Hello,

We sell teaching kit to schools and college labs from a catalogue. Teachers keep asking for an Arduino line-following robot car for their first robotics course, and we would like you to design one. We expect to sell 2,000 a year, assembled.

It should follow black tape 15 mm wide on a pale floor at 0.3 m/s, through bends of 150 mm radius and over 8 degree ramps, and turn round on the spot at a dead end. It must measure the distance to a box 1 m ahead, or to either side, without turning the car, and notice things close to its front corners meanwhile. Floors differ, so a pupil must be able to set its sensors by hand, without a computer.

Our course is written for the Arduino Mega 2560 (101.6 by 53.3 mm, 3.2 mm holes), which must be on board. Pupils also need somewhere to try small circuits without soldering. Our chargers take protected 18650 cells, 18.6 mm across and 69.5 mm long, so the cells must come out easily. A lesson block is 2 hours on one charge. One switch must turn everything off, and cells put in backwards must do no harm.

It lives in dry classrooms and goes back into a tray 270 by 190 mm and 150 mm deep. Please keep it under 600 g. A teacher should be able to change a motor with hand tools and no soldering.

Parts and labour should come to 60 dollars. We have a small workshop with saws, drills, a mill, a lathe, printers and soldering benches. Our usual suppliers do moulding, casting, sheet metal, machining, pressings, springs, rubber and foam, woodwork, circuit boards and coating.

Regards,
Product manager, teaching equipment

---

**What the track and the tray ask**

I size everything at the 600 g limit, a weight of 5.9 N. On an 8 degree ramp the slope pulls with 5.9 × sin 8° = 0.8 N. With 0.3 N allowed for rolling, each of two wheels of 32.5 mm radius needs 1.1 × 0.0325 / 2 = 0.018 N m.

**Decisions**

1. **Two driven wheels and a caster.** A steered axle needs a linkage and cannot turn on the spot. Four driven wheels can, but they scrub and need two more motors. Two wheels 135 mm apart steer by their speed difference. In a 150 mm bend at 0.3 m/s the outer wheel runs at 0.3 × 217.5 / 150 = 0.44 m/s.

2. **Cheap gearmotors.** The bought TT gearmotor gives 0.03 N m lasting and 0.08 N m stalled, against the 0.018 N m needed. At 200 rpm a 65 mm wheel runs at 0.68 m/s unloaded. Metal gearboxes would last longer, but the 60 dollar aim speaks against them. The plastic shaft runs in the plastic housing without seals, which suits a dry classroom.

3. **The circuit board is the chassis.** A plain plate with a separate board on it means two large pieces, more posts and more wiring. One 1.6 mm FR4 board does both jobs and serves the cost aim. It is 185 by 135 mm, with a 106 mm waist between the wheels. If the whole 5.9 N sat midway between motor block and caster, about 60 mm apart, the moment would be 5.9 × 60 / 4 = 89 N mm. Over a section modulus of 106 × 1.6² / 6 = 45 mm³ that is 2 MPa.

4. **Motors hung on metal blocks.** Two long bolts clamp each gearbox to an aluminium block, which two screws hold under the board. A moulded bracket needs a tool for only 4,000 pieces a year, and its threads would wear as motors are changed. The block is 5 mm thick, which leaves 1.1 mm between the bolt heads and the turning rim.

5. **Line sensors close to the axle.** Two reflective sensors stand 24 mm apart. With the car centred, their inner windows are 9.8 mm from the middle and the tape's edge is at 7.5 mm, so both see floor. They would see the same where the tape simply ends, and the car would drive on. A third sensor therefore stands over the middle of the tape. It leaves the tape after 7.5 mm of drift, while an outer one, 12 mm from the middle, reaches it after 12 − 7.5 = 4.5 mm. For 3 mm, both see tape. The third stands behind the skid, 29 mm ahead of the axle against 34 mm for the outer two. In a 150 mm bend this shifts the tape by (34² − 29²) / 300 = 1.05 mm, which the 3 mm cover. So all three see floor only where the tape ends or the car has lost it. They hang 8.4 mm above the floor. At 60 mm ahead, their front edges would touch the foot of an 8 degree ramp, which there stands 8.5 mm high.

6. **A skid for hard stops.** The centre of mass is estimated at 27 mm behind the axle and 55 mm up, so braking above 27 / 55 = 0.5 g lifts the caster. A second caster in front would take weight off the driven wheels. A nylon cap nut, 39 mm ahead and 6.6 mm above the floor, instead catches the nose after about 10 degrees of dip, before the sensors touch. It clears the 8 degree ramp by 1.4 mm.

7. **One distance sensor that turns.** Three fixed ultrasonic sensors would cover front and sides, but need three modules and their wiring. One module on an SG90 servo looks 90 degrees each way. The head's inertia is about 6 × 10⁻⁶ kg m². Reaching 500 degrees a second in 0.05 s takes 0.001 N m, against 0.06 N m lasting. The servo stands ahead of the nose, so that the head swings clear of the controller. Fixed infrared pairs on the shoulders are meant to watch the front corners.

8. **Two cells in series.** At 6 W, one cell of 3.7 V and 2.0 Ah lasts 7.4 / 6 = 1.2 hours, which is too short. Two give 14.8 / 6 = 2.5 hours. They lie at the tail and keep weight on the caster. A moulded box of our own would need a tool. Instead, two small upright boards stand on a flat one, all ordered with the chassis. Brass studs meet the plus ends, and springs press from the other side. A spring of 0.7 mm wire, 6.3 mm mean diameter and 5 coils has a rate of 1.9 N/mm. Shortened from 17.5 to 13.9 mm, it gives 7 N.

9. **A small switch that carries no load.** Motors, servo and logic can draw 3.5 A for a moment, and a low-cost slide switch is rated at 0.5 A. It therefore works the gate of a pass transistor, which cuts every rail. A second transistor blocks reversed cells. The motor driver limits each motor to 1.33 A.

10. **The controller on a high deck.** It stands on 40 mm posts. A header and its plug take 16.5 mm, which leaves 23.5 mm for the wires to bend. A 170-point breadboard sits on top for pupils' circuits. Its 6 mm foam pad lifts it over capacitors 5.4 mm high.

11. **Sensors set by screwdriver.** Five trimmers set comparator thresholds, and a green lamp shows the state of each channel. A quad comparator has one channel too few, so a second chip serves the middle line sensor. That sensor's signal takes the spare fourth way of the right-hand line plug, and the ribbon has six ways, for five outputs and ground. Its emitter is in series with the right-hand sensor's, so it draws no further current. The trimmers stand outside the controller's outline, where a screwdriver reaches them.

**Wires that move, and wires that must not be swapped**

- The head's four wires are stranded. A cable tie holds them to a deck post, and at least 128 mm runs from there to the plugs. The ends of the pan need 108 mm.
- Cells, motors, line sensors and the sensor ribbon have keyed plugs of different families.
- Apart from the servo's own lead, the rest are loose jumpers, which pupils can follow and change.

**How each piece is made**

- Chassis, sensor bar, head carrier, cell board and contact walls: FR4 boards, routed and drilled, ordered in panels.
- Motor blocks: sawn from 5 by 15 mm aluminium bar, then drilled and tapped.
- Servo plate: laser-cut from 1.5 mm aluminium, with clinched studs, powder-coated.
- Cell clips: stamped from phosphor bronze. At 8,000 a year a tool pays.
- Contact studs: turned from 6 mm brass bar.
- Contact springs: coiled and nickel-plated, so that they take solder.
- Foam pad: cut on a steel-rule die.
- Wheels, gearmotors, caster, servo, ultrasonic module, controller, breadboard, posts, screws, connectors and all other parts: bought.

**Assembly**

1. Solder the chassis. Fit and nut the deck posts and the cell board's spacers.
2. Bolt the gearmotors to their blocks and screw them under the chassis.
3. Add the caster, then the sensor bar with its skid, then the wheels.
4. Solder studs, springs, walls and clips into the cell holder, and screw it down.
5. Screw the servo to its plate and fix the plate's posts to the nose from below.
6. Plug in everything that lies under the controller while it is open, and tie the head's wires.
7. Fit controller, foam pad, breadboard and upper jumpers.
8. Fit the head, then the cells, and set the trimmers.

To change a motor, take off the wheel, pull one plug and undo two screws from above. The replacement comes with block and leads fitted. Plugs under the controller are reached by undoing its four screws.

**Check against the brief**

- Tray, 270 by 190 by 150 mm: met. The car is 164 mm wide, about 130 mm high and 229 mm long, or 236 mm with the head part-turned.
- Mass under 600 g: likely, but not shown. The listed pieces make about 510 g, before wiring, solder and the boards' chips. Add these up, and weigh the first one.
- 0.3 m/s on the line, and 150 mm bends: the drive has the speed; steering to be tested.
- 8 degree ramps: met for torque (0.018 of 0.03 N m) and clearance (1.4 mm). The line sensors' gap changes to about 4 mm at the foot and 13 mm at the top, so following the tape there is to be tested.
- Turning on the spot: met. Noticing a dead end: provided for by layout. Where the tape ends, all three line sensors see floor. On the tape at least one sees it, as an outer one reaches it after 4.5 mm of drift and the middle one leaves it only after 7.5 mm. The controller's program must take floor under all three as the dead end, and turn until the middle one finds the tape again. Whether the smaller gap at the foot of a ramp, or the 2 mm of overlap left in a bend, gives a false dead end is to be tested.
- Distance at 1 m, ahead and to the sides: the pan covers it; range to be tested.
- Front corners: not shown. The infrared pairs look straight ahead about 50 mm from the middle, but the wheels reach 82 mm. Work out the beams' width, and turn the pairs outward if it falls short; reach to be tested.
- Setting by hand, Mega 2560, solderless circuits: met.
- Removable 18650 cells: 18.6 by 69.5 mm fits, and nothing is screwed over them. Whether they come out easily is not shown: how hard the clips hold must be worked out before their tool is ordered.
- 2 hours: met on paper by new cells, with 2.5 hours at 6 W; to be tested. Aged to 80% of their capacity, they give 11.8 / 6 = 1.97 hours, a miss. Unless the measured draw is lower, cells of more capacity are needed.
- Everything off, and reversed cells: provided for; to be tested. A USB lead still feeds the controller, so ask the buyer whether that may stay.
- Motor change without soldering: met with a wired spare.
- 2,000 a year: the processes suit it. Only the clips need a forming tool. Whether the workshop can assemble 40 a week is open until one is timed.
- 60 dollars: not costed; parts and labour must be priced before release. The board as chassis, plain gearmotors, one turning sensor and the small switch serve it.

Trade-offs that remain:

- The head is the foremost part, so it meets any tall obstacle that the sensors miss. This stays open: it needs a bumper, which isn't in the model yet.
- Hard braking dips the nose onto the skid.
- The wheels have no encoders, so straight running depends on the line.
- Jumpers hold only by friction.
- On nearly empty cells, a start of both motors and the servo pulls the logic supply to about 4.7 V. The controller needs 4.5 V at its 16 MHz, so this dip is to be measured.

design.py (build123d, millimetres) builds the pieces and their assembly, and ends with product, the parts list, where each made piece names the folder of its shop programs. Its other words: bodies: what moves as one, the first standing still; joins: how the copies of a body hold; joints: a tree, each at 0 in the pose drawn; holds_by: the pair that keeps a setting, or hand, or load; rolls: how it runs on the floor; cables: drawn only; order: each copy with the way it comes from, and how far; show: about six seconds of the product at work; along: threaded on before the wire is fixed; in_place: wound, tied or threaded where it sits; yearly: how many are made in a year; spec: the ratings, loads, sizes and flows of such a product; drives: what moves each axis. Part 1 of 2:

FILE: design.py
"""Arduino line-following robot car. The nose points to -y; the origin is on the floor under the axle."""
import math

from build123d import *


# Electronics in general
PITCH, PIN, PIN_HOLE, PCB = 2.54, 0.64, 1.0, 1.6  # 0.1 inch headers with square pins
STRIP_H, PIN_UP, PIN_DOWN, SOCKET_H, PLUG_H, PLUG_W = 2.5, 6, 2.8, 8.5, 14, 2.4
WIRE_D, LEAD_D, GRIP = 1.5, 0.5, 0.02
XH_PITCH, XH_L, XH_W, XH_H, XH_WALL, XH_FLOOR, XH_PLUG_H = 2.5, 7.4, 5.8, 7, 0.8, 2, 7.5  # JST XH
VH_PITCH, VH_PIN, VH_HOLE, VH_L, VH_FRONT, VH_BACK = 3.96, 1.14, 1.7, 7.9, -4.8, 2  # JST VH
VH_FLOOR, VH_H, VH_LOCK, VH_PLUG_H = 3.2, 10.9, 1.7, 13.3
DF_PITCH, DF_PIN, DF_HOLE, DF_L, DF_W, DF_H, DF_WALL, DF_FLOOR, DF_PLUG_H = 2, 0.5, 0.85, 6, 5, 6, 0.6, 1.5, 6  # Hirose DF11
PH_PITCH, PH_PIN, PH_HOLE, PH_L, PH_W, PH_H, PH_BACK, PH_WALL, PH_FLOOR, PH_PLUG_H = 2, 0.5, 0.75, 13.9, 4.5, 6, 1.7, 0.5, 1.5, 6.5  # JST PH, six ways

# Threads
M3, M3_CORE, M3_CLEAR, M2_CLEAR, M4_CLEAR, TAPPING_CLEAR = 3, 2.5, 3.2, 2.2, 4.3, 2.4
SMALL_HEAD_D = 4.4  # small-head M3

# TT wheels
WHEEL_D, WHEEL_W, TRACK = 65, 25, 135
AXLE_Z = WHEEL_D / 2
SEAT_R, SEAT_HALF, SEAT_CORNER_R, LIP_R, BARREL_R = 25.5, 10.5, 0.4, 26.5, 24
RIM_IN, RIM_OUT = -12, 14.5  # the rim's two faces, from the tyre's middle
WEB_Z, WEB_T, SPOKES, RIB_T, DRAFT, ROOT_R = 7, 1.8, 5, 1.1, 1, 0.6
WINDOW_R0, WINDOW_R1, SPOKE_W = 9.5, 22, 7
HUB_END, HUB_D, HUB_BORE, HUB_FLOOR, HUB_TOP, HUB_PLAY, HUB_DRAFT = -19.5, 9, 5.4, 1.8, 11, 0.1, 0.6
TYRE_GRIP = 0.5  # the beads are stretched by so much in radius on their seat
BEAD_R = SEAT_R - TYRE_GRIP
TREAD_WALL, BEAD_W, SHOULDER_R, CROWN = 2.6, 2.4, 1.5, 0.8
BLOCKS, GROOVE_W, GROOVE_DEPTH, GROOVE_SLANT, INNER_GROOVE, OUTER_GROOVE, SIPE_L = 30, 0.9, 0.8, 12, 3.8, 9.3, 3

# Chassis
UNDER_Z = 45
TOP_Z = UNDER_Z + PCB
NOSE_R, BAY_X, BAY_Y, TAIL_Y, TAIL_R, BAY_R, TIP_R = 79, 53, 41, 106, 12, 2, 0.6
HALF_W = math.sqrt(NOSE_R**2 - BAY_Y**2)
POST_AF, POST_THREAD, POST_DRILL, POST_CHAMFER = 4.7, 6, 7.5, 0.4
DECK_POST, LONG_POST, BAR_POST, SPACER = 40, 32, 28, 10
SPARE_AT = (49.5, -20)

# TT gearmotor and its block
BOX_W, BOX_H, BOX_FRONT, BOX_BACK, NECK_W, NECK_BACK = 18.8, 22.4, -11.2, 25.8, 17.2, 37
CAN_D, CAN_W, CAN_BACK, CAP_BACK, STRAP_T = 20, 15, 47, 52, 0.7  # 130 motor
SHAFT_D, SHAFT_FLATS, SHAFT_SEAT = 5.4, 3.7, 8
BOLT_Y, BOLT_PITCH = 20.6, 17.5
BLOCK_X, BLOCK_T, BLOCK_W, BLOCK_H, BLOCK_PITCH, BLOCK_THREAD, BLOCK_DRILL = 49.5, 5, 15, 25, 10, 6, 9
MOTOR_X = BLOCK_X - BLOCK_T / 2 - BOX_W / 2

# One-inch swivel caster
CASTER_Y, CASTER_TRAIL, CASTER_D, CASTER_W, CASTER_T = 80, 12, 25, 13, 1.2
CASTER_PLATE, CASTER_HOLES, RACE_D, RACE_H, KINGPIN_D, CASTER_PIN_D = (38, 32), (30, 24), 22, 4, 6, 4
CASTER_Z = UNDER_Z - SPACER

# Line sensor bar
BAR_Y, BAR_L, BAR_W, BAR_POST_AT, SENSOR_AT, BAR_WIRE_AT = -31.5, 42, 27, (7, -23), (12, -34), (16, -23)
MIDDLE_SENSOR_AT, MIDDLE_WIRE_AT = (0, -29), (2 * PITCH - BAR_WIRE_AT[0], BAR_WIRE_AT[1])  # sees the tape end; its signal wire lies beside the right sensor's three
SENSOR_L, SENSOR_W, SENSOR_H, SENSOR_PINS = 10.2, 5.8, 7, (5.5, PITCH)  # TCRT5000
SENSOR_CLIP_PITCH, SENSOR_CLIP_HOLE, SENSOR_CLIP_L, SENSOR_PEG_AT = 3.8, 2.5, 3, (-4.65, -2.45)
SKID_AT, SKID_WASHER, SKID_THREAD = (0, -39), (9, 0.8), 4.8  # a nylon cap nut takes the nose's dip at a hard stop, 2 mm before the sensors would, and clears a ramp of 10 degrees
BAR_Z = UNDER_Z - BAR_POST

# Parts on the chassis; (x, y) pairs with x above 0 stand on both sides
HEADERS = {"power": (5, -32, -30), "right bridge": (2, -26, -35), "left bridge": (2, -17, -32), "enable": (3, -6.5, -41),
           "servo": (3, -3, -14), "radio": (4, 8, 4)}  # pins, x, y of the middle
RADIO_AT = (-30.5, 5)
RIBBON_SOCKET_AT = (0, -47)  # the middle of its pins; keyed and of a finer pitch, so that the ribbon and the supply's jumpers cannot change places
TRIMMER_AT, TRIMMER_PINS = [(48, -35), (29.5, -52.5)], [(-2.5, 2.2), (0, -2.8), (2.5, 2.2)]  # RM-065
MIDDLE_TRIMMER_AT, MIDDLE_LAMP_AT = (19, -52.5), (22.3, -61.2)  # of the middle line sensor
TRIMMER_W, TRIMMER_L, TRIMMER_H, ROTOR_D, ROTOR_H, ROTOR_STEM, ROTOR_TURN, TRIMMER_PLATE_T = 6.4, 7, 3.8, 5.8, 2.4, 2, 210, 0.3
EMITTER_AT, RECEIVER_AT, EYE_Z, EYE_OUT = (55, -46), (47.3, -46), 5, 1.5
LAMP_D, FLANGE_D, LAMP_H = 5, 5.8, 8.6
GREEN_LAMP_AT, POWER_LAMP_AT, STORE_AT, STORE_D, STORE_H = [(29, -61.3), (15.7, -61)], (-59.5, 49), (-59.5, 62), 6.3, 11
LINE_SOCKET_AT = (17, -69.5)
MOTOR_SOCKET_AT, CELL_SOCKET_AT = (30, 70), (-59, 70)
SWITCH_AT, SWITCH_L, SWITCH_W, SWITCH_H, SWITCH_THROW, KNOB_W = (-59, 81.5), 12.7, 6.6, 6.4, 2.2, 3.8  # SS-12D10
SWITCH_PINS, SWITCH_HOLE = [(0, k * 4.7) for k in (-1, 0, 1)], 1.6

# Arduino Mega 2560, in the coordinates of its own drawing: u from the USB end, v from the analogue side
MEGA_W, MEGA_BACK = 53.34, 58
MEGA_OUTLINE = [(0, 0), (99.06, 0), (99.06, 1.27), (101.6, 3.81), (101.6, 38.1), (99.06, 40.64), (99.06, 51.8), (97.5, MEGA_W), (0, MEGA_W)]
MEGA_HOLES, MEGA_SPARE = [(13.97, 2.54), (15.24, 50.8), (66.04, 7.62), (66.04, 35.56)], [(90.17, 50.8), (96.52, 2.54)]
ROW_A, ROW_D, END_U, END_V = 2.54, 50.8, 93.98, 7.62
POWER_U, ANALOGUE_U, HIGH_U, LOW_U, SERIAL_U = 27.94, (50.8, 73.66), 18.8, 45.72, 68.58  # first pin of each strip
MEGA_CANS, MEGA_CAN_D, MEGA_CAN_H = [(18.4, 9.1), (25.5, 9.1)], 6.3, 5.4
MEGA_CHIP, MEGA_CRYSTAL, MEGA_ICSP = (50, MEGA_W / 2), (18.9, 26), [(64.9, 27.9, 0), (18.3, 45.9, 90)]  # u, v, turn
MEGA_Z = TOP_Z + DECK_POST + PCB

# Breadboard, 170 points
BREAD_X, BREAD_Y, BREAD_W, BREAD_L, BREAD_H, BREAD_ROWS = -1, 19.5, 35, 47, 8.5, 17
PAD_T, PAD_R = 6, 1  # its foam pad lifts it over the controller's capacitors and crystal
PAD_OUTLINE = [(16, 32), (30, 32), (30, 9.5), (61, 9.5), (61, 17.5), (41, 17.5), (41, 35.5), (61, 35.5), (61, 42), (16, 42)]  # u, v
BREAD_Z = MEGA_Z + PAD_T + BREAD_H
BREAD_CLIP = (12.2, 1.1, 7)
LAMP_LIFT, BUZZER_D, BUZZER_H = 18.5, 12, 9.5

# Cell holder
HOLDER_Y, HOLDER_L, HOLDER_W = 85, 104, 44
HOLDER_HOLES = [(5.5, -19), (-29, 0), (29, 0)]
HOLDER_Z = TOP_Z + SPACER + PCB
CELL_D, CELL_L, CELL_PITCH, BUTTON_D, BUTTON_H = 18.6, 69.5, 21, 7.4, 1  # protected 18650; a bare cell of 65 does not reach the spring
WALL_X, WALL_L, WALL_H, TAB_W, TAB_H, SLOT_L, SLOT_W = 44.4, 41, 16.5, 6, 4, 9, 2
WALL_WIRE_X, WALL_WIRE_Y = -18, (13.5, 10)
LEAD_GRIP_W, LEAD_GRIP_L, LEAD_GRIP_H = 4.6, 8.4, 3
PACK_FEET, PACK_FOOT_W = (0, -17.5), 3.4  # plus and minus, along the wall
STUD_D, STUD_H, STUD_HOLE, STUD_SHANK_D, STUD_SHANK_L, STUD_CHAMFER = 6, 5.4, 2, 1.8, 1.2, 0.4  # the shank ends inside the wall
SPRING_D, SPRING_WIRE, SPRING_COILS, SPRING_FREE = 7, 0.7, 5, 17.5
SPRING_L, CELL_X = 2 * WALL_X - STUD_H - CELL_L, STUD_H + CELL_L / 2 - WALL_X
CLIP_T, CLIP_W, CLIP_BEND, CLIP_LEAN, CLIP_FLARE, CLIP_LAP, CLIP_LIP = 0.4, 10, 1.2, 25, 35, 1, 2.5
CLIP_XS, CLIP_TAB_X, CLIP_TAB_W, CLIP_TAB_H, CLIP_HOLE = (-8, 19), 8.5, 2, 3, 3
CELL_Z = CLIP_T + CELL_D / 2  # above the cell board

# SG90 servo and its plate
SERVO_Y, SERVO_L, SERVO_W, SERVO_H, EAR_L, EAR_TOP, EAR_T, EAR_PITCH = -92, 22.6, 12, 22.7, 32.4, 18.4, 2.2, 28
PAN_X, TOWER_TOP, SPLINE_D, SPLINE_TOP = 5.3, 26.7, 4.8, 29.9
PLATE_W, PLATE_FRONT, PLATE_BACK, PLATE_T, PLATE_R, PLATE_TIP_R, WINDOW_PLAY = 35, -100.5, -66, 1.5, 4, 1, 0.3
NOSE_POST_AT = (8.5, -73.5)
SERVO_GLUE_X, SERVO_GLUE_L, SERVO_GLUE_R = -4, 14, 3.5
EAR_GLUE_AT, EAR_GLUE_W, EAR_GLUE_L, EAR_GLUE_H = (-15.5, 2), 6, 18, 5.5  # from the servo's middle
PLATE_Z = TOP_Z + LONG_POST
SERVO_Z = PLATE_Z - EAR_TOP

# Head, from the pan axis
HORN_L, HORN_T, HORN_HUB_D, HORN_HUB_H, HORN_TIP_D, HORN_PITCH = 31, 1.5, 7, 2.8, 4.4, 25
CARRIER_W, CARRIER_FRONT, CARRIER_BACK, CARRIER_R, CARRIER_BORE = 33, -15, 20, 4, 7.4
HEAD_SOCKET_Y, HEAD_PINS_Y = -12.5, 15.5
GLUE_X, GLUE_L, GLUE_W, GLUE_H = 11.5, 10, 15, 4.2
CARRIER_SCREW_L, M2_NUT = 5, (2, 4, 1.6)
CARRIER_Z = SERVO_Z + SPLINE_TOP  # its top
SONAR_L, SONAR_H, SONAR_Y, SONAR_Z, TRANSDUCER_D, CAN_H, CAN_PITCH, MESH_D = 45, 20, -18.5, 19.7, 16, 12, 26, 12.8  # HC-SR04
SONAR_PIN_Y = -8  # below the middle of its board
TIE_Z, TIE_W, TIE_T = 76, 2.5, 1  # holds the head's wires to a deck post

ON_Z = (Align.CENTER, Align.CENTER, Align.MIN)
UNDER = (Align.CENTER, Align.CENTER, Align.MAX)
SIDES = (-1, 1)


def pair(at):
    """A place and its mirror image, the robot's right first."""
    return [(side * at[0], at[1]) for side in SIDES]


def row(count, x=0, y=0):
    """The pins of a header along x."""
    return [(x + (k - (count - 1) / 2) * PITCH, y) for k in range(count)]


def mega(u, v):
    """A point of the controller's drawing on the robot."""
    return v - MEGA_W / 2, MEGA_BACK - u


def tie_point(column, line):
    """A hole of the breadboard: columns -5 to 5 from its channel, lines from its front."""
    return BREAD_X + math.copysign(abs(column) + 0.5, column) * PITCH, BREAD_Y + (line - BREAD_ROWS // 2) * PITCH


DECK_POSTS = [mega(*hole) for hole in MEGA_HOLES]
BLOCK_SCREWS = [(x, BOLT_Y + s * BLOCK_PITCH / 2) for x in (-BLOCK_X, BLOCK_X) for s in SIDES]
CASTER_POSTS = [(a * CASTER_HOLES[0] / 2, CASTER_Y + b * CASTER_HOLES[1] / 2) for a in SIDES for b in SIDES]
HOLDER_POSTS = [(x, HOLDER_Y + y) for x, y in HOLDER_HOLES]
CHASSIS_SCREWS = BLOCK_SCREWS + CASTER_POSTS + pair(BAR_POST_AT) + DECK_POSTS + HOLDER_POSTS + pair(NOSE_POST_AT)
SENSORS = pair(SENSOR_AT) + [MIDDLE_SENSOR_AT]
TRIMMERS = [at for place in TRIMMER_AT for at in pair(place)] + [MIDDLE_TRIMMER_AT]
GREEN_LAMPS = [at for place in GREEN_LAMP_AT for at in pair(place)] + [MIDDLE_LAMP_AT]
BREAD_CLIPS = [(side * 3.5 * PITCH, y, -BREAD_H) for side in SIDES for y, _ in row(BREAD_ROWS)]
DF_PINS = [(a * DF_PITCH / 2, b * DF_PITCH / 2) for a in SIDES for b in SIDES]
XH_PINS = [(s * XH_PITCH / 2, 0) for s in SIDES]
VH_PINS = [(s * VH_PITCH / 2, 0) for s in SIDES]
PH_PINS = [((k - 2.5) * PH_PITCH, 0) for k in range(6)]
CELL_YS = [s * CELL_PITCH / 2 for s in SIDES]
CLIPS = [(x, y) for y in CELL_YS for x in CLIP_XS]
TIE_AT = DECK_POSTS[-1]


# ---------------------------------------------------------------- boards

def make_chassis():
    with BuildPart() as chassis:
        with BuildSketch() as outline:
            with BuildLine():
                ThreePointArc((-HALF_W, -BAY_Y), (0, -NOSE_R), (HALF_W, -BAY_Y))
                side = [(HALF_W, -BAY_Y), (BAY_X, -BAY_Y), (BAY_X, BAY_Y), (HALF_W, BAY_Y), (HALF_W, TAIL_Y)]
                Polyline(*side, *[(-x, y) for x, y in reversed(side)])
            make_face()
            fillet(outline.vertices().group_by(Axis.Y)[-1], TAIL_R)
            fillet([v for v in outline.vertices() if abs(v.Y - BAY_Y) < 0.01 or abs(abs(v.X) - BAY_X) < 0.01], BAY_R)
            fillet([v for v in outline.vertices() if abs(v.Y + BAY_Y) < 0.01 and abs(v.X) > HALF_W - 0.01], TIP_R)
        extrude(amount=PCB)
        with Locations(*CHASSIS_SCREWS, *pair(SPARE_AT)):
            Hole(M3_CLEAR / 2)
        with BuildSketch():
            with Locations(*[pin for header in HEADERS.values() for pin in row(*header)], *row(4, *RADIO_AT)):
                Circle(PIN_HOLE / 2)
            for places, pins in ((TRIMMERS, TRIMMER_PINS), (pair(EMITTER_AT) + pair(RECEIVER_AT) + GREEN_LAMPS + [POWER_LAMP_AT], row(2)),
                                 (pair(MOTOR_SOCKET_AT) + [STORE_AT], XH_PINS)):
                with Locations(*places), Locations(*pins):
                    Circle(PIN_HOLE / 2)
            for places, pins, d in ((pair(LINE_SOCKET_AT), DF_PINS, DF_HOLE), ([RIBBON_SOCKET_AT], PH_PINS, PH_HOLE), ([CELL_SOCKET_AT], VH_PINS, VH_HOLE),
                                    ([SWITCH_AT], SWITCH_PINS, SWITCH_HOLE)):
                with Locations(*places), Locations(*pins):
                    Circle(d / 2)
        extrude(amount=PCB, mode=Mode.SUBTRACT)
    return chassis.part


def on_bar(at):
    """A place of the robot on the sensor bar, which hangs face down."""
    return -at[0], at[1] - BAR_Y


def make_sensor_bar():
    with BuildPart() as bar:
        with BuildSketch():
            RectangleRounded(BAR_L, BAR_W, 2)
        extrude(amount=PCB)
        with Locations(*map(on_bar, pair(BAR_POST_AT))):
            Hole(M3_CLEAR / 2)
        with Locations(on_bar(SKID_AT)):
            Hole(M4_CLEAR / 2)
        with Locations(*map(on_bar, SENSORS)):  # leads, locating peg and clips of the TCRT5000
            with GridLocations(*SENSOR_PINS, 2, 2):
                Hole(PIN_HOLE / 2)
            with Locations(SENSOR_PEG_AT):
                Hole(PIN_HOLE / 2)
            with GridLocations(0, SENSOR_CLIP_PITCH, 1, 2):
                Hole(SENSOR_CLIP_HOLE / 2)
        with Locations(on_bar(MIDDLE_WIRE_AT)):
            Hole(PIN_HOLE / 2)
        with Locations(*map(on_bar, pair(BAR_WIRE_AT))), Locations(*row(3)):
            Hole(PIN_HOLE / 2)
    return bar.part


def make_head_carrier():
    with BuildPart() as carrier:
        with BuildSketch() as outline:
            with Locations((0, (CARRIER_FRONT + CARRIER_BACK) / 2)):
                Rectangle(CARRIER_W, CARRIER_BACK - CARRIER_FRONT)
            fillet(outline.vertices().group_by(Axis.Y)[-1], CARRIER_R)
            fillet(outline.vertices().group_by(Axis.Y)[0], 0.5)
        extrude(amount=PCB)
        Hole(CARRIER_BORE / 2)
        with GridLocations(HORN_PITCH, 0, 2, 1):
            Hole(M2_CLEAR / 2)
        with Locations(*row(4, 0, HEAD_SOCKET_Y), *row(8, 0, HEAD_PINS_Y)):
            Hole(PIN_HOLE / 2)
    return carrier.part


def make_cell_board():
    with BuildPart() as board:
        with BuildSketch():
            RectangleRounded(HOLDER_L, HOLDER_W, 1)
            with GridLocations(2 * WALL_X + PCB, CELL_PITCH, 2, 2):
                SlotOverall(SLOT_L, SLOT_W, rotation=90, mode=Mode.SUBTRACT)
        extrude(amount=PCB)
        with Locations(*HOLDER_HOLES):
            Hole(M3_CLEAR / 2)
        with Locations(*CLIPS), GridLocations(2 * CLIP_TAB_X, 0, 2, 1):
            Hole(CLIP_HOLE / 2)
    return board.part


def make_contact_wall():
    with BuildPart() as wall:
        with BuildSketch() as outline:
            Rectangle(WALL_L, WALL_H, align=(Align.CENTER, Align.MIN))
            with GridLocations(CELL_PITCH, 0, 2, 1):  # tabs
                Rectangle(TAB_W, TAB_H, align=(Align.CENTER, Align.MAX))
            fillet(outline.vertices(), 0.5)
        extrude(amount=PCB)
        with Locations(*[(WALL_WIRE_X, y) for y in WALL_WIRE_Y]):
            Hole(PIN_HOLE / 2)
        with Locations(*[(x, CELL_Z) for x in CELL_YS]):
            Hole(STUD_HOLE / 2)
    return wall.part


# ---------------------------------------------------------------- bought: wheels

def rim_windows():
    """The five openings between the spokes."""
    with BuildSketch() as windows:
        Circle(WINDOW_R1)
        Circle(WINDOW_R0, mode=Mode.SUBTRACT)
        with PolarLocations(WINDOW_R1 / 2, SPOKES):
            Rectangle(WINDOW_R1 + 2, SPOKE_W, mode=Mode.SUBTRACT)
        fillet(windows.vertices(), 1.2)
    return windows.sketch


def make_rim():
    slope = math.tan(math.radians(DRAFT))
    web_top, floor = WEB_Z + WEB_T, HUB_END + SHAFT_SEAT
    hub_root = HUB_D / 2 + (WEB_Z - HUB_END) * slope
    barrel_root = BARREL_R - (WEB_Z - RIM_IN) * slope
    with BuildPart() as rim:
        with BuildSketch(Plane.XZ) as section:
            Polygon((0, HUB_END), (HUB_D / 2 - 0.5, HUB_END), (HUB_D / 2, HUB_END + 0.5), (hub_root, WEB_Z), (barrel_root, WEB_Z), (BARREL_R, RIM_IN),
                    (LIP_R, RIM_IN), (LIP_R, -SEAT_HALF), (SEAT_R, -SEAT_HALF), (SEAT_R, SEAT_HALF), (LIP_R, SEAT_HALF), (LIP_R - 0.1, RIM_OUT),
                    (LIP_R - WEB_T, RIM_OUT), (LIP_R - WEB_T - 0.1, SEAT_HALF + 1.5), (barrel_root + 0.1, SEAT_HALF), (barrel_root, web_top), (hub_root + 0.3, web_top), (hub_root, HUB_TOP),
                    (HUB_BORE / 2 + (HUB_TOP - floor) * slope, HUB_TOP), (HUB_BORE / 2, floor + HUB_FLOOR), (0, floor + HUB_FLOOR), align=None)
            fillet(section.vertices().filter_by_position(Axis.Y, WEB_Z, web_top), ROOT_R)
            fillet([v for v in section.vertices() if abs(v.X - SEAT_R) < 0.01 or abs(v.X - HUB_BORE / 2) < 0.01], SEAT_CORNER_R)
        revolve(axis=Axis.Z)
        extrude(Pos(Z=WEB_Z) * rim_windows(), amount=WEB_T, dir=(0, 0, 1), mode=Mode.SUBTRACT)
        for k in range(SPOKES):  # a gusset behind each spoke
            spoke = Plane.XY.rotated((0, 0, k * 360 / SPOKES))
            with BuildSketch(spoke.offset(WEB_Z)):
                with Locations((HUB_D / 2 - 0.5, 0)):
                    Rectangle(WINDOW_R1 - HUB_D / 2, RIB_T + 0.2, align=(Align.MIN, Align.CENTER))
            with BuildSketch(spoke.offset(-2)):
                with Locations((HUB_D / 2 - 0.5, 0)):
                    Rectangle(2, RIB_T - 0.2, align=(Align.MIN, Align.CENTER))
            loft(ruled=True)
        with BuildSketch(Plane.XY.offset(web_top)):  # raised edges of the spokes
            with PolarLocations((hub_root + barrel_root) / 2, SPOKES), GridLocations(0, SPOKE_W - 2 * RIB_T, 1, 2):
                Rectangle(barrel_root - hub_root + 1.6, RIB_T)
        extrude(amount=RIB_T)
        with BuildSketch(Plane.XY.offset(floor)):  # socket for the TT shaft, 5.4 with flats 3.7
            Circle((SHAFT_D + HUB_PLAY) / 2)
            Rectangle(HUB_D, SHAFT_FLATS + HUB_PLAY, mode=Mode.INTERSECT)
        extrude(amount=-SHAFT_SEAT, taper=-HUB_DRAFT, mode=Mode.SUBTRACT)
        chamfer([e for e in rim.edges().group_by(Axis.Z)[0] if e.bounding_box().max.X < SHAFT_D / 2 + 2 * HUB_PLAY], 0.3)
        Hole(TAPPING_CLEAR / 2)
    return rim.part


def tyre_room():
    """Half section of the hollow under the tread."""
    bead, roof = SEAT_HALF - BEAD_W, AXLE_Z - TREAD_WALL
    with BuildSketch(Plane.XZ) as room:
        with BuildLine():
            Polyline((roof - CROWN, -bead - 1.2), (LIP_R + 1, -bead - 1.6), (BEAD_R, -bead), (0, -bead), (0, bead), (BEAD_R, bead), (LIP_R + 1, bead + 1.6), (roof - CROWN, bead + 1.2))
            ThreePointArc((roof - CROWN, bead + 1.2), (roof, 0), (roof - CROWN, -bead - 1.2))
        make_face()
    return room.sketch


def tread_floor(z):
    """The radius at the bottom of a groove, which follows the crown."""
    return AXLE_Z - GROOVE_DEPTH - CROWN * (2 * z / WHEEL_W) ** 2


def make_tyre():
    half, shoulder = WHEEL_W / 2, AXLE_Z - CROWN
    with BuildPart() as tyre:
        with BuildSketch(Plane.XZ) as section:
            with BuildLine():
                wall = [(BEAD_R, SEAT_HALF), (LIP_R + 0.1, SEAT_HALF), (LIP_R + 0.1, half - 0.6), (LIP_R + 2, half), (shoulder, half - 0.6)]
                Polyline(*[(r, -z) for r, z in reversed(wall)], *wall)
                ThreePointArc(wall[-1], (AXLE_Z, 0), (shoulder, 0.6 - half))
            make_face()
            fillet([v for v in section.vertices() if v.X > shoulder - 0.01], SHOULDER_R)
        revolve(axis=Axis.Z)
        revolve(tyre_room(), axis=Axis.Z, mode=Mode.SUBTRACT)
        with BuildSketch(Plane.XZ):  # five grooves run round the tread
            with Locations(*[(tread_floor(z), z) for z in (-OUTER_GROOVE, -INNER_GROOVE, 0, INNER_GROOVE, OUTER_GROOVE)]):
                Rectangle(2 * GROOVE_DEPTH, GROOVE_W, align=(Align.MIN, Align.CENTER))
        revolve(axis=Axis.Z, mode=Mode.SUBTRACT)
        cross = []
        for side in SIDES:  # each half has slanted cross grooves, short ones between them and notches in its shoulder; the halves are half a block apart
            for turn, inner, outer, slant, count in ((0, 0, OUTER_GROOVE, GROOVE_SLANT, BLOCKS), (0.3, OUTER_GROOVE - SIPE_L, OUTER_GROOVE, GROOVE_SLANT, BLOCKS),
                                                     (0.25, OUTER_GROOVE, half + 0.5, -2 * GROOVE_SLANT, 2 * BLOCKS)):
                middle = (inner + outer) / 2
                with BuildSketch(Plane.YZ.offset(tread_floor(middle) + 0.1), mode=Mode.PRIVATE) as groove:
                    with Locations((0, side * middle)):
                        Rectangle(GROOVE_W, outer - inner, rotation=side * slant)
                cross += [Rot(Z=(k / count + (side / 4 - turn) / BLOCKS) * 360) * groove.sketch.face() for k in range(count)]
        extrude(cross, amount=3 * GROOVE_DEPTH, mode=Mode.SUBTRACT)
    return tyre.part


# ---------------------------------------------------------------- metal and sheet pieces

def make_motor_block():
    with BuildPart() as block:
        Box(BLOCK_T, BLOCK_W, BLOCK_H)
        with Locations(Plane.YZ), GridLocations(0, BOLT_PITCH, 1, 2):
            Hole(M3_CLEAR / 2)
        with Locations((0, 0, BLOCK_H / 2)), GridLocations(0, BLOCK_PITCH, 1, 2):
            CounterBoreHole(M3_CORE / 2, M3 / 2, BLOCK_THREAD, BLOCK_DRILL)
    return block.part


def make_servo_plate():
    with BuildPart() as plate:
        with BuildSketch() as outline:
            with Locations((0, (PLATE_FRONT + PLATE_BACK) / 2 - SERVO_Y)):
                Rectangle(PLATE_W, PLATE_BACK - PLATE_FRONT)
            fillet(outline.vertices().group_by(Axis.Y)[-1], PLATE_R)
            fillet(outline.vertices().group_by(Axis.Y)[0], PLATE_TIP_R)
            Rectangle(SERVO_L + 2 * WINDOW_PLAY, SERVO_W + 2 * WINDOW_PLAY, mode=Mode.SUBTRACT)  # SG90 window
        extrude(amount=PLATE_T)
        with GridLocations(EAR_PITCH, 0, 2, 1):
            Hole(M2_CLEAR / 2)
        with Locations(*[(x, y - SERVO_Y) for x, y in pair(NOSE_POST_AT)]):  # for M3 self-clinching studs, flush under the paint
            Hole(M3 / 2)
    return plate.part


def clip_corners():
    """One arm of the cell clip, along the middle of the strip: foot, knee, throat and lip, as (y, z)."""
    r, lean, flare = CELL_D / 2 + CLIP_T / 2, math.radians(CLIP_LEAN), math.radians(CLIP_FLARE)
    short = r * math.tan(lean / 2)
    knee = (r, CELL_Z + short)
    throat = (r - (short + CLIP_LAP) * math.sin(lean), knee[1] + (short + CLIP_LAP) * math.cos(lean))
    return [(r, CLIP_T / 2), knee, throat, (throat[0] + CLIP_LIP * math.sin(flare), throat[1] + CLIP_LIP * math.cos(flare))]


def make_cell_clip():
    arm, radius = clip_corners(), CLIP_BEND + CLIP_T / 2
    with BuildPart() as clip:
        with BuildLine(Plane.YZ) as arms:
            FilletPolyline(*[(-y, z) for y, z in reversed(arm)], *arm, radius=radius)
        with BuildLine(Plane.XZ) as tabs:
            FilletPolyline((-CLIP_TAB_X, -CLIP_TAB_H), (-CLIP_TAB_X, CLIP_T / 2), (CLIP_TAB_X, CLIP_T / 2), (CLIP_TAB_X, -CLIP_TAB_H), radius=radius)
        for line, across, width in ((arms.wire(), (1, 0, 0), CLIP_W), (tabs.wire(), (0, 1, 0), CLIP_TAB_W)):
            with BuildSketch(Plane(line @ 0, x_dir=across, z_dir=line % 0)):
                Rectangle(width, CLIP_T)
            sweep(path=line)
    return clip.part


def make_foam_pad():
    """Sticky on both faces; it leaves the controller's capacitors, crystal and processor free."""
    with BuildPart() as pad:
        with BuildSketch() as outline:
            Polygon(*[mega(*corner) for corner in PAD_OUTLINE], align=None)
            fillet(outline.vertices(), PAD_R)
        extrude(amount=PAD_T, dir=(0, 0, 1))
    return pad.part


def make_contact_stud():
    with BuildPart() as stud:
        Cylinder(STUD_D / 2, STUD_H, align=ON_Z)
        chamfer(stud.edges().sort_by(Axis.Z)[-1], STUD_CHAMFER)
        Cylinder(STUD_SHANK_D / 2, STUD_SHANK_L, align=UNDER)
    return stud.part


def make_contact_spring():
    with BuildPart() as spring:
        Cylinder(SPRING_D / 2, SPRING_L, align=ON_Z)
        Hole(SPRING_D / 2 - SPRING_WIRE)
    return spring.part


# ---------------------------------------------------------------- bought: gearmotor, caster, servo

def motor_section(d, flats):
    """A round with two flats, across the motor's axis."""
    with BuildSketch() as section:
        Circle(d / 2)
        Rectangle(flats, d, mode=Mode.INTERSECT)
    return section.sketch


def across_motor(y):
    return Plane((0, y, 0), x_dir=(1, 0, 0), z_dir=(0, 1, 0))


def make_gearbox():
    with BuildPart() as box:
        with BuildSketch(Plane.YZ) as side:
            with Locations(((BOX_FRONT + BOX_BACK) / 2, 0)):
                Rectangle(BOX_BACK - BOX_FRONT, BOX_H)
            fillet(side.vertices().group_by(Axis.X)[0], 4)
        extrude(amount=BOX_W / 2, both=True)
        extrude(across_motor(BOX_BACK) * motor_section(BOX_H - 0.2, NECK_W), amount=NECK_BACK - BOX_BACK)
        with Locations((0, BOX_FRONT - 2.4, 0)):  # lug
            Box(2.6, 4.8, 5)
        with Locations((0, NECK_BACK - 4, 0)):  # hooks of the strap
            Box(NECK_W + 3, 2, 4)
        with Locations(Plane.YZ):
            Hole(SHAFT_D / 2 + 0.05)
            with Locations((BOLT_Y, 0)), GridLocations(0, BOLT_PITCH, 1, 2):
                Hole(M3_CLEAR / 2)
            with Locations((BOX_FRONT - 2.6, 0)):
                Hole(1.3)
        with BuildSketch(Plane.YZ):  # pocket of the output gear
            Circle(8.1)
        extrude(amount=2.1, both=True, mode=Mode.SUBTRACT)
        with Locations(*[(0, (BOX_FRONT + BOX_BACK) / 2, s * BOX_H / 2) for s in SIDES]):  # seam of the two halves
            Box(0.3, BOX_BACK - BOX_FRONT, 0.4, mode=Mode.SUBTRACT)
    return box.part


def make_output_shaft():
    seat = TRACK / 2 + HUB_END + SHAFT_SEAT - MOTOR_X
    with BuildPart() as shaft:
        with Locations(Plane.YZ):
            Cylinder(SHAFT_D / 2, 2 * seat)
            Cylinder(8, 4)
        with GridLocations(2 * seat, 0, 2, 1), Locations(*[(0, 0, s * (SHAFT_FLATS / 2 + 1)) for s in SIDES]):
            Box(2 * SHAFT_SEAT + 1, SHAFT_D, 2, mode=Mode.SUBTRACT)
        with Locations(*[Plane((s * seat, 0, 0), z_dir=(s, 0, 0)) for s in SIDES]):
            Hole(0.85, 7)
    return shaft.part


def make_motor_can():
    with BuildPart() as can:
        extrude(across_motor(NECK_BACK) * motor_section(CAN_D, CAN_W), amount=CAN_BACK - NECK_BACK)
    return can.part


def make_motor_cap():
    with BuildPart() as cap:
        extrude(across_motor(CAN_BACK) * motor_section(CAN_D, CAN_W), amount=CAP_BACK - CAN_BACK)
        with Locations(across_motor(CAP_BACK)):
            Cylinder(5, 2, align=ON_Z)
            with GridLocations(0, CAN_D - 5, 1, 2):  # solder tabs
                Box(2, 0.4, 2, align=ON_Z)
    return cap.part


def make_motor_strap():
    with BuildPart() as strap:
        with BuildSketch():
            for grow, mode in ((STRAP_T, Mode.ADD), (0, Mode.SUBTRACT)):
                x, y = NECK_W / 2 + grow, CAP_BACK + 2 + grow
                Polygon((x, NECK_BACK - 7), (x, CAP_BACK), (5, y), (-5, y), (-x, CAP_BACK), (-x, NECK_BACK - 7), align=None, mode=mode)
        extrude(amount=4, both=True)
        with Locations((0, NECK_BACK - 4, 0)):
            Box(NECK_W + 3, 2, 4, mode=Mode.SUBTRACT)
    return strap.part


def make_caster_plate():
    with BuildPart() as plate:
        with BuildSketch():
            RectangleRounded(*CASTER_PLATE, 4)
        extrude(amount=-CASTER_T)
        with GridLocations(*CASTER_HOLES, 2, 2):
            Hole(M3_CLEAR / 2 + 0.1)
        Cylinder(RACE_D / 2, RACE_H, align=UNDER)
        Cylinder(KINGPIN_D / 2, RACE_H + CASTER_T + 0.2, align=UNDER)
        with Locations((0, 0, -RACE_H - CASTER_T - 0.2)):
            Cylinder(KINGPIN_D, 1, align=UNDER)
    return plate.part


def make_caster_fork():
    top, axle, gap = -RACE_H - 0.1, CASTER_D / 2 - CASTER_Z, CASTER_W + 0.4
    with BuildPart() as fork:
        with Locations((0, 0, top)):
            Cylinder(RACE_D / 2, CASTER_T, align=UNDER)
        Hole(KINGPIN_D / 2 + 0.05, CASTER_Z)
        for side in SIDES:
            with BuildSketch(Plane.YZ.offset(side * gap / 2)):
                Polygon((-7, top), (-7, top - 5), (CASTER_TRAIL - 3, axle - 2.6), (CASTER_TRAIL + 4, axle), (7, top), align=None)
                with Locations((CASTER_TRAIL, axle)):
                    Circle(4)
            extrude(amount=CASTER_T, dir=(side, 0, 0))
        with Locations(Plane.YZ), Locations((CASTER_TRAIL, axle)):
            Cylinder(CASTER_PIN_D / 2, gap + 2 * CASTER_T + 2)
    return fork.part


def make_caster_wheel():
    with BuildPart() as wheel:
        Cylinder(CASTER_D / 2, CASTER_W)
        fillet(wheel.edges().filter_by(GeomType.CIRCLE), 3)
        Hole(CASTER_PIN_D / 2 + 0.05)
    return wheel.part


def make_servo_case():
    with BuildPart() as case:
        with BuildSketch():
            RectangleRounded(SERVO_L, SERVO_W, 0.8)
        extrude(amount=SERVO_H)
        with BuildSketch(Plane.XY.offset(EAR_TOP)):
            RectangleRounded(EAR_L, SERVO_W, 0.8)
            with GridLocations(EAR_PITCH, 0, 2, 1):
                Circle(M2_CLEAR / 2, mode=Mode.SUBTRACT)
        extrude(amount=-EAR_T)
        with BuildSketch(Plane.XY.offset(SERVO_H)):
            with Locations((PAN_X, 0)):
                Circle(SERVO_W / 2 - 0.1)
            with Locations((PAN_X - 6, 0)):
                Circle(2.8)
        extrude(amount=TOWER_TOP - SERVO_H)
        with BuildSketch(Plane.XY.offset(3.5), Plane.XY.offset(14)):  # seams of the three case parts
            RectangleRounded(SERVO_L + 1, SERVO_W + 1, 0.8)
            RectangleRounded(SERVO_L - 0.3, SERVO_W - 0.3, 0.7, mode=Mode.SUBTRACT)
        extrude(amount=0.2, mode=Mode.SUBTRACT)
        with Locations(Plane((0, 0, 0), z_dir=(0, 0, -1))), GridLocations(SERVO_L - 3.4, SERVO_W - 3.4, 2, 2):  # case screws
            Hole(1, 0.6)
        with Locations((PAN_X, 0, TOWER_TOP)):
            Hole(SPLINE_D / 2 + 0.05, 2)
        with Locations((PAN_X, 0, TOWER_TOP - 2)):  # pocket of the output gear
            Cylinder(4.6, 2.2, align=UNDER, mode=Mode.SUBTRACT)
    return case.part


def make_servo_output():
    with BuildPart() as output:
        with Locations((0, 0, TOWER_TOP - 4.1)):
            Cylinder(4.5, 2, align=ON_Z)
        extrude(spline(TOWER_TOP + 0.2), amount=SPLINE_TOP - TOWER_TOP - 0.2)
        with Locations((0, 0, TOWER_TOP + 0.2)):
            Cylinder(SPLINE_D / 2, 2.4, align=UNDER)
        with Locations((0, 0, SPLINE_TOP)):
            Hole(0.85, 5)
    return output.part


def spline(z):
    """The servo's spline: 20 teeth, 4.8 across."""
    with BuildSketch(Plane.XY.offset(z)) as teeth:
        Polygon(*[Vector(SPLINE_D / 2 - 0.25 * (k % 2), 0).rotate(Axis.Z, 9 * k) for k in range(40)], align=None)
    return teeth.sketch


def make_horn():
    with BuildPart() as horn:
        with BuildSketch():
            tip = (HORN_L - HORN_TIP_D) / 2
            Polygon((tip, HORN_TIP_D / 2), (0, HORN_HUB_D / 2 - 0.3), (-tip, HORN_TIP_D / 2), (-tip, -HORN_TIP_D / 2), (0, 0.3 - HORN_HUB_D / 2), (tip, -HORN_TIP_D / 2), align=None)
            with GridLocations(2 * tip, 0, 2, 1):
                Circle(HORN_TIP_D / 2)
            Circle(HORN_HUB_D / 2)
        extrude(amount=HORN_T)
        Cylinder(HORN_HUB_D / 2, HORN_HUB_H, align=UNDER)
        extrude(spline(0), amount=-HORN_HUB_H, mode=Mode.SUBTRACT)
        Hole(TAPPING_CLEAR / 2)
        with GridLocations(HORN_PITCH, 0, 2, 1):  # the outer holes are opened for M2
            Hole(M2_CLEAR / 2)
    return horn.part


def make_glue_bead():
    horn, horn_nut = make_horn(), nut(*M2_NUT)
    with BuildPart() as bead:
        with BuildSketch(Plane.XZ):
            Ellipse(GLUE_L / 2, GLUE_H)
            Rectangle(GLUE_L, GLUE_H, align=(Align.MIN, Align.MIN), mode=Mode.INTERSECT)
        revolve(axis=Axis.Z)
        scale(by=(1, GLUE_W / GLUE_L, 1))
        with Locations((-GLUE_X, 0)):
            add(horn, mode=Mode.SUBTRACT)
        with Locations((HORN_PITCH / 2 - GLUE_X, 0)):
            Cylinder(M2_CLEAR / 2, CARRIER_SCREW_L - PCB, align=ON_Z, mode=Mode.SUBTRACT)
            with Locations(Location((0, 0, HORN_T), (0, 0, 30))):
                add(horn_nut, mode=Mode.SUBTRACT)
    return bead.part


def make_lead_grip():
    """A bead of black glue that holds the cell wires where they leave the wall."""
    with BuildPart() as bead:
        with BuildSketch():
            SlotOverall(LEAD_GRIP_L, LEAD_GRIP_W, rotation=90)
        extrude(amount=LEAD_GRIP_H)
        fillet(bead.edges().group_by(Axis.Z)[-1], 1.2)
        with GridLocations(0, WALL_WIRE_Y[0] - WALL_WIRE_Y[1], 1, 2):
            Hole(WIRE_D / 2)
    return bead.part


def make_servo_glue():
    with BuildPart() as bead:
        with BuildSketch():
            Ellipse(SERVO_GLUE_L / 2, SERVO_GLUE_R)
            Rectangle(SERVO_GLUE_L, SERVO_GLUE_R, align=(Align.CENTER, Align.MAX), mode=Mode.INTERSECT)
        revolve(axis=Axis.X, revolution_arc=90)
    return bead.part


def make_ear_glue():
    """A drop under the plate's right edge, over the servo's ear and its screw."""
    x, y = EAR_GLUE_AT
    with BuildPart() as drop:
        with BuildSketch(Plane.XZ):
            Ellipse(EAR_GLUE_W / 2, EAR_GLUE_H)
            Rectangle(EAR_GLUE_W, EAR_GLUE_H, align=(Align.MIN, Align.MAX), mode=Mode.INTERSECT)
        revolve(axis=Axis.Z)
        scale(by=(1, EAR_GLUE_L / EAR_GLUE_W, 1))
        with Locations((-x, -y)):
            Box(EAR_L, SERVO_W, EAR_T, align=UNDER, mode=Mode.SUBTRACT)
            with Locations((-EAR_PITCH / 2, 0, -EAR_T)):
                Cylinder(2, 1.6, align=UNDER, mode=Mode.SUBTRACT)
    return drop.part


# ---------------------------------------------------------------- bought: sonar (z is its beam, y is up)

def make_sonar_board():
    with BuildPart() as board:
        Box(SONAR_L, SONAR_H, PCB, align=UNDER)
        with GridLocations(SONAR_L - 3.4, SONAR_H - 3.4, 2, 2):
            Hole(0.9)
        with Locations(*row(4, 0, SONAR_PIN_Y)):
            Hole(PIN_HOLE / 2)
    return board.part


def make_transducer():
    with BuildPart() as can:
        Cylinder(TRANSDUCER_D / 2, CAN_H, align=ON_Z)
        fillet(can.edges().filter_by(GeomType.CIRCLE), 0.6)
        with Locations((0, 0, CAN_H)):
            Hole(MESH_D / 2, 1.2)
    return can.part


def make_transducer_mesh():
    with BuildPart() as mesh:
        Cylinder(MESH_D / 2, 0.6, align=ON_Z)
        with BuildSketch(Plane.XY.offset(0.6)):
            with GridLocations(0.9, 0, 13, 1):
                Rectangle(0.4, MESH_D)
            with GridLocations(0, 0.9, 1, 13):
                Rectangle(MESH_D, 0.4)
            Circle(MESH_D / 2 - 0.2, mode=Mode.INTERSECT)
        extrude(amount=-0.2, mode=Mode.SUBTRACT)
    return mesh.part


def make_crystal():
    with BuildPart() as crystal:  # HC-49/S
        with BuildSketch():
            SlotOverall(10.2, 3.8)
        extrude(amount=3.5)
        fillet(crystal.edges().group_by(Axis.Z)[-1], 0.5)
        with BuildSketch():
            SlotOverall(11, 4.6)
        extrude(amount=0.5)
    return crystal.part


def make_sonar_chip():
    with BuildPart() as chip:
        Box(3.9, 8.7, 1.6, align=UNDER)
    return chip.part


def make_sonar_pin():
    """Through the board, then down into the carrier's socket."""
    back, down, size = HEAD_SOCKET_Y - SONAR_Y, SONAR_Z + SONAR_PIN_Y - SOCKET_H + PIN_UP, PIN + GRIP
    with BuildPart() as pin:
        with Locations((0, 0, 1)):
            Box(PIN, PIN, 1 + back + size / 2, align=UNDER)
        with Locations((0, 0, -back)):
            Box(size, down, size, align=(Align.CENTER, Align.MAX, Align.CENTER))
    return pin.part


# ---------------------------------------------------------------- bought: controller and breadboard

def make_controller_board():  # its flat chips and resistors are left off, and the foam pad gives way to them
    with BuildPart() as board:
        with BuildSketch():
            Polygon(*[mega(*corner) for corner in MEGA_OUTLINE], align=None)
        extrude(amount=PCB, dir=(0, 0, -1))
        with Locations(*[mega(*hole) for hole in MEGA_HOLES + MEGA_SPARE]):
            Hole(M3_CLEAR / 2)
    return board.part


def socket(count, rows=1, tails=0):
    """A 0.1 inch socket strip along x; tails: the length of its solder pins."""
    with BuildPart() as strip:
        Box(count * PITCH, rows * PITCH, SOCKET_H, align=ON_Z)
        with Locations((0, 0, SOCKET_H)), GridLocations(PITCH, PITCH, count, rows):
            Box(PIN, PIN, PIN_UP + 0.5, align=UNDER, mode=Mode.SUBTRACT)
            Box(1.3, 1.3, 0.6, align=UNDER, mode=Mode.SUBTRACT)
        if tails:
            with GridLocations(PITCH, PITCH, count, rows):
                Box(PIN, PIN, tails, align=UNDER)
    return strip.part


def make_usb_socket():  # USB type B
    with BuildPart() as usb:
        Box(12, 16, 11, align=ON_Z)
        with BuildSketch(Plane.XZ.offset(-8)):
            with Locations((0, 5.5)):
                Rectangle(8.5, 7.8)
                Rectangle(5.6, 3.2, mode=Mode.SUBTRACT)
        extrude(amount=8, mode=Mode.SUBTRACT)
    return usb.part


def make_power_jack():  # 5.5 x 2.1 barrel jack
    with BuildPart() as jack:
        Box(9, 13, 6.5, align=ON_Z)
        with Locations((0, 4.75, 0)):
            Box(9, 3.5, 11, align=ON_Z)
        with Locations(Plane.XZ.offset(-6.5)), Locations((0, 6.5)):
            Cylinder(4.2, 13, align=ON_Z)
            Cylinder(3.1, 9, align=ON_Z, mode=Mode.SUBTRACT)
            Cylinder(1, 10, align=ON_Z)
    return jack.part


def make_processor():
    with BuildPart() as chip:
        Box(14, 14, 1.2, align=ON_Z)
    return chip.part


def make_controller_capacitor():
    with BuildPart() as capacitor:
        Cylinder(MEGA_CAN_D / 2, MEGA_CAN_H, align=ON_Z)
        fillet(capacitor.edges().sort_by(Axis.Z)[-1], 0.4)
        Box(MEGA_CAN_D + 0.3, MEGA_CAN_D + 0.3, 1, align=ON_Z)
    return capacitor.part


def make_controller_header():  # ICSP
    with BuildPart() as header:
        Box(3 * PITCH, 2 * PITCH, STRIP_H, align=ON_Z)
        with GridLocations(PITCH, PITCH, 3, 2):
            Box(PIN, PIN, STRIP_H + PIN_UP, align=ON_Z)
    return header.part


def make_reset_button():  # its key is drawn fixed
    with BuildPart() as button:
        Box(6, 5, 2.2, align=ON_Z)
        Cylinder(1.5, 3.4, align=ON_Z)
    return button.part


def make_breadboard():
    with BuildPart() as board:
        with BuildSketch():
            RectangleRounded(BREAD_W, BREAD_L, 1)
        extrude(amount=-BREAD_H)
        Box(2.6, BREAD_L - 6, 2, align=UNDER, mode=Mode.SUBTRACT)
        with GridLocations(7 * PITCH, 0, 2, 1), GridLocations(PITCH, PITCH, 5, BREAD_ROWS):
            Box(PIN, PIN, PIN_UP + 0.5, align=UNDER, mode=Mode.SUBTRACT)
        with Locations(*BREAD_CLIPS):
            Box(*BREAD_CLIP, align=ON_Z, mode=Mode.SUBTRACT)
    return board.part

def make_breadboard_clip():
    """Joins the five holes of one half line."""
    length, width, height = BREAD_CLIP
    with BuildPart() as clip:
        Box(length, width, height, align=ON_Z)
        with Locations((0, 0, height)):
            Box(length, PIN, height - (width - PIN) / 2, align=UNDER, mode=Mode.SUBTRACT)
            with Locations(*row(4)):
                Box(0.5, width, height - 2, align=UNDER, mode=Mode.SUBTRACT)
    return clip.part


def make_lamp():
    with BuildPart() as lamp:  # 5 mm LED
        Cylinder(LAMP_D / 2, LAMP_H, align=ON_Z)
        fillet(lamp.edges().sort_by(Axis.Z)[-1], LAMP_D / 2 - 0.1)
        Cylinder(FLANGE_D / 2, 1, align=ON_Z)
    return lamp.part


def make_lamp_leg():
    with BuildPart() as leg:
        Box(PIN + GRIP, PIN + GRIP, LAMP_LIFT + 5, align=UNDER)
    return leg.part


def make_resistor():
    with BuildPart() as resistor:
        with Locations((0, 0, 1.6)):
            Cylinder(1.1, 6.2, rotation=(90, 0, 0))
            Cylinder(LEAD_D / 2, 4 * PITCH, rotation=(90, 0, 0))
        with Locations((0, 0, 1.9)), GridLocations(0, 4 * PITCH, 1, 2):
            Box(PIN + GRIP, PIN + GRIP, 7, align=UNDER)
    return resistor.part


def make_buzzer():
    with BuildPart() as buzzer:
        Cylinder(BUZZER_D / 2, BUZZER_H, align=ON_Z)
        with Locations((0, 0, BUZZER_H)):
            Hole(1, 2)
        with GridLocations(0, 3 * PITCH, 1, 2):
            Box(PIN + GRIP, PIN + GRIP, 5, align=UNDER)
    return buzzer.part


# ---------------------------------------------------------------- bought: parts on the boards, plugs, cells

def header_strip(count):
    with BuildPart() as strip:
        with Locations(*row(count)):
            Box(PITCH, 1.6, STRIP_H, align=ON_Z)
            Box(1.9, STRIP_H, STRIP_H, align=ON_Z)
            Box(PIN, PIN, STRIP_H, align=ON_Z, mode=Mode.SUBTRACT)
    return strip.part


def make_header_pin():
    with BuildPart() as pin:
        with Locations((0, 0, -PIN_DOWN)):
            Box(PIN, PIN, PIN_DOWN + STRIP_H + PIN_UP, align=ON_Z)
    return pin.part


def jumper_plug(male):
    with BuildPart() as plug:
        Box(PLUG_W, PLUG_W, PLUG_H, align=ON_Z)
        with Locations((0, -PLUG_W / 2, 5)):  # window of the latch
            Box(1.3, 0.8, 2.5, align=ON_Z, mode=Mode.SUBTRACT)
        if male:
            Box(PIN + GRIP, PIN + GRIP, PIN_UP, align=UNDER)
        else:
            Box(PIN - GRIP, PIN - GRIP, PIN_UP + 0.5, align=ON_Z, mode=Mode.SUBTRACT)
    return plug.part


def make_servo_plug():
    with BuildPart() as plug:
        Box(2 * PITCH + PLUG_W, PLUG_W, PLUG_H, align=ON_Z)
        with Locations(*row(3)):
            Box(PIN - GRIP, PIN - GRIP, PIN_UP + 0.5, align=ON_Z, mode=Mode.SUBTRACT)
    return plug.part


def make_trimmer():
    with BuildPart() as trimmer:
        Box(TRIMMER_W, TRIMMER_L, TRIMMER_H - TRIMMER_PLATE_T, align=ON_Z)
        chamfer(trimmer.edges().filter_by(Axis.Z).group_by(Axis.Y)[0], 1.5)
        Hole(ROTOR_STEM / 2 + 0.05)
        with Locations(*TRIMMER_PINS):
            Box(PIN, PIN, PIN_DOWN, align=UNDER)
    return trimmer.part


def make_trimmer_plate():
    with BuildPart() as plate:
        with BuildSketch():
            RectangleRounded(TRIMMER_L, ROTOR_D, 0.8)
        extrude(amount=-TRIMMER_PLATE_T)
        Hole(ROTOR_STEM / 2 + 0.05)
    return plate.part


def make_trimmer_rotor():
    with BuildPart() as rotor:
        Cylinder(ROTOR_D / 2, ROTOR_H, align=ON_Z)
        fillet(rotor.edges().sort_by(Axis.Z)[-1], 0.4)
        with Locations((0, 0, ROTOR_H)), PolarLocations(0, 2, angular_range=180):
            Box(3.6, 0.8, 1.2, align=UNDER, mode=Mode.SUBTRACT)
        Cylinder(ROTOR_STEM / 2, TRIMMER_H - 0.8, align=UNDER)
    return rotor.part


def make_small_lamp():
    with BuildPart() as lamp:  # 3 mm LED
        Cylinder(1.5, 5.3, align=ON_Z)
        fillet(lamp.edges().sort_by(Axis.Z)[-1], 1.4)
        Cylinder(1.9, 1, align=ON_Z)
        with Locations(*row(2)):
            Box(LEAD_D, LEAD_D, PIN_DOWN, align=UNDER)
    return lamp.part


def make_store_capacitor():
    with BuildPart() as sleeve:
        Cylinder(STORE_D / 2, STORE_H, align=ON_Z)
        fillet(sleeve.edges().filter_by(GeomType.CIRCLE), 0.4)
        with Locations((0, 0, STORE_H)):
            Hole(STORE_D / 2 - 0.6, 0.5)
        with Locations(*XH_PINS):
            Cylinder(LEAD_D / 2, PIN_DOWN, align=UNDER)
    return sleeve.part


def make_store_capacitor_top():
    with BuildPart() as top:
        Cylinder(STORE_D / 2 - 0.6, 0.4, align=ON_Z)
    return top.part


def make_power_switch():
    with BuildPart() as switch:
        Box(SWITCH_W, SWITCH_L, SWITCH_H, align=ON_Z)
        with Locations((0, 0, SWITCH_H)):
            Box(KNOB_W + 0.1, KNOB_W + SWITCH_THROW, 0.5, align=UNDER, mode=Mode.SUBTRACT)
        with Locations((0, 0, SWITCH_H - 0.5)):
            Box(KNOB_W + 1.3, KNOB_W + SWITCH_THROW + 4, 2.1, align=UNDER, mode=Mode.SUBTRACT)
        with Locations(*SWITCH_PINS):
            Box(1.2, 0.8, PIN_DOWN, align=UNDER)
    return switch.part


def make_switch_knob():
    with BuildPart() as knob:
        Box(KNOB_W + 1.2, KNOB_W + 4, 2, align=UNDER)
        Box(KNOB_W, KNOB_W, 4.5, align=ON_Z)
    return knob.part


def make_eye():
    """A 5 mm infrared emitter or receiver, its leads bent so that it looks forward."""
    lamp = make_lamp()
    with BuildPart() as eye:
        with Locations(Plane((0, -EYE_OUT, EYE_Z), x_dir=(1, 0, 0), z_dir=(0, -1, 0))):
            add(lamp)
        with Locations((0, 0, EYE_Z)), Locations(*row(2)):
            Box(LEAD_D, LEAD_D, EYE_Z + PIN_DOWN, align=UNDER)
            with Locations((0, LEAD_D / 2, 0)):
                Box(LEAD_D, EYE_OUT + LEAD_D, LEAD_D, align=(Align.CENTER, Align.MAX, Align.CENTER))
    return eye.part


def make_line_sensor():
    with BuildPart() as sensor:
        Box(SENSOR_L, SENSOR_W, SENSOR_H - 1.5, align=ON_Z)
        Box(0.8, SENSOR_W, SENSOR_H, align=ON_Z)
        with GridLocations(4.4, 0, 2, 1):
            Cylinder(1.5, SENSOR_H, align=ON_Z)
        with GridLocations(*SENSOR_PINS, 2, 2):
            Box(PIN, PIN, PIN_DOWN, align=UNDER)
        with GridLocations(0, SENSOR_CLIP_PITCH + 1, 1, 2):  # clips, drawn without their barbs
            Box(1.4, 1, SENSOR_CLIP_L, align=UNDER)
        with Locations(SENSOR_PEG_AT):
            Cylinder(0.4, 1, align=UNDER)
    return sensor.part


def keyed_socket(length, width, height, wall, floor, pins, pin):
    with BuildPart() as shroud:
        Box(length, width, height, align=ON_Z)
        with Locations((0, 0, floor)):
            Box(length - 2 * wall, width - 2 * wall, height, align=ON_Z, mode=Mode.SUBTRACT)
            with Locations((0, width / 2, 0)):  # keyway
                Box(2, 2 * wall, height, align=ON_Z, mode=Mode.SUBTRACT)
        with Locations(*pins):
            Box(pin, pin, PIN_DOWN, align=UNDER)
    return shroud.part


def keyed_plug(length, width, height, wall):
    with BuildPart() as plug:
        Box(length - 2 * wall + GRIP, width - 2 * wall + GRIP, height, align=ON_Z)
        with Locations((0, width / 2 - wall, 0)):  # key
            Box(1.8, 2 * wall, height, align=ON_Z)
    return plug.part


def make_ribbon_socket():
    return keyed_socket(PH_L, PH_W, PH_H, PH_WALL, PH_FLOOR, [(x, PH_W / 2 - PH_BACK) for x, _ in PH_PINS], PH_PIN)


def make_ribbon_plug():
    return keyed_plug(PH_L, PH_W, PH_PLUG_H, PH_WALL)


def make_cell_socket():
    with BuildPart() as header:
        with Locations((0, VH_BACK, 0)):
            Box(VH_L, VH_BACK - VH_FRONT, VH_FLOOR, align=(Align.CENTER, Align.MAX, Align.MIN))
            Box(VH_L - 2, VH_LOCK, VH_H, align=(Align.CENTER, Align.MIN, Align.MIN))  # the wall that keys the plug and takes its latch
        with Locations((0, 0, -PIN_DOWN)), Locations(*VH_PINS):
            Box(VH_PIN, VH_PIN, PIN_DOWN + VH_H, align=ON_Z)
    return header.part


def make_cell_plug():
    over = VH_H - VH_FLOOR + 0.5
    with BuildPart() as plug:
        with Locations((0, VH_BACK - 0.1, 0)):
            Box(VH_L, VH_BACK - VH_FRONT - 0.1, VH_PLUG_H, align=(Align.CENTER, Align.MAX, Align.MIN))
        with BuildSketch(Plane.YZ):  # latch, drawn without its barb
            y = VH_BACK + VH_LOCK + 0.1
            Polygon((VH_BACK - 1, over), (y, over), (y, 2), (y + 1, 2), (y + 1, VH_PLUG_H), (y, VH_PLUG_H), (y, over + 1.5), (VH_BACK - 1, over + 1.5), align=None)
        extrude(amount=2, both=True)
        with Locations(*VH_PINS):
            Box(VH_PIN - GRIP, VH_PIN - GRIP, over, align=ON_Z, mode=Mode.SUBTRACT)
    return plug.part


def make_cell():
    with BuildPart() as cell:
        with Locations((0, 0, -CELL_L / 2)):
            Cylinder(CELL_D / 2, CELL_L - BUTTON_H, align=ON_Z)
            fillet(cell.edges().filter_by(GeomType.CIRCLE), 0.6)
            Cylinder(BUTTON_D / 2, CELL_L, align=ON_Z)
    return cell.part


# ---------------------------------------------------------------- bought: standoffs, screws and nuts

def standoff(length, male=False):
    """A hexagon post with M3 in both ends; male: its lower end is a stud."""
    corner = POST_AF / 2 / math.cos(math.radians(30))
    with BuildPart() as post:
        with BuildSketch():
            RegularPolygon(corner, 6)
        extrude(amount=length)
        with BuildSketch(Plane.XZ):
            for z, inward in ((0, 1), (length, -1)):
                Polygon((POST_AF / 2, z), (POST_AF / 2 + POST_CHAMFER, z), (POST_AF / 2 + POST_CHAMFER, z + inward * POST_CHAMFER), align=None)
        revolve(axis=Axis.Z, mode=Mode.SUBTRACT)
        with Locations(Plane.XY.offset(length), *([] if male else [Plane((0, 0, 0), z_dir=(0, 0, -1))])):
            CounterBoreHole(M3_CORE / 2, M3 / 2, POST_THREAD, POST_DRILL)
        if male:
            Cylinder(M3 / 2, POST_THREAD, align=UNDER)
            chamfer(post.edges().sort_by(Axis.Z)[0], POST_CHAMFER)
    return post.part


def cross_recess(d, z):
    with BuildSketch(Plane.XY.offset(z)) as cross:
        with PolarLocations(0, 2, angular_range=180):
            Rectangle(0.9 * d, 0.22 * d)
    return cross.sketch
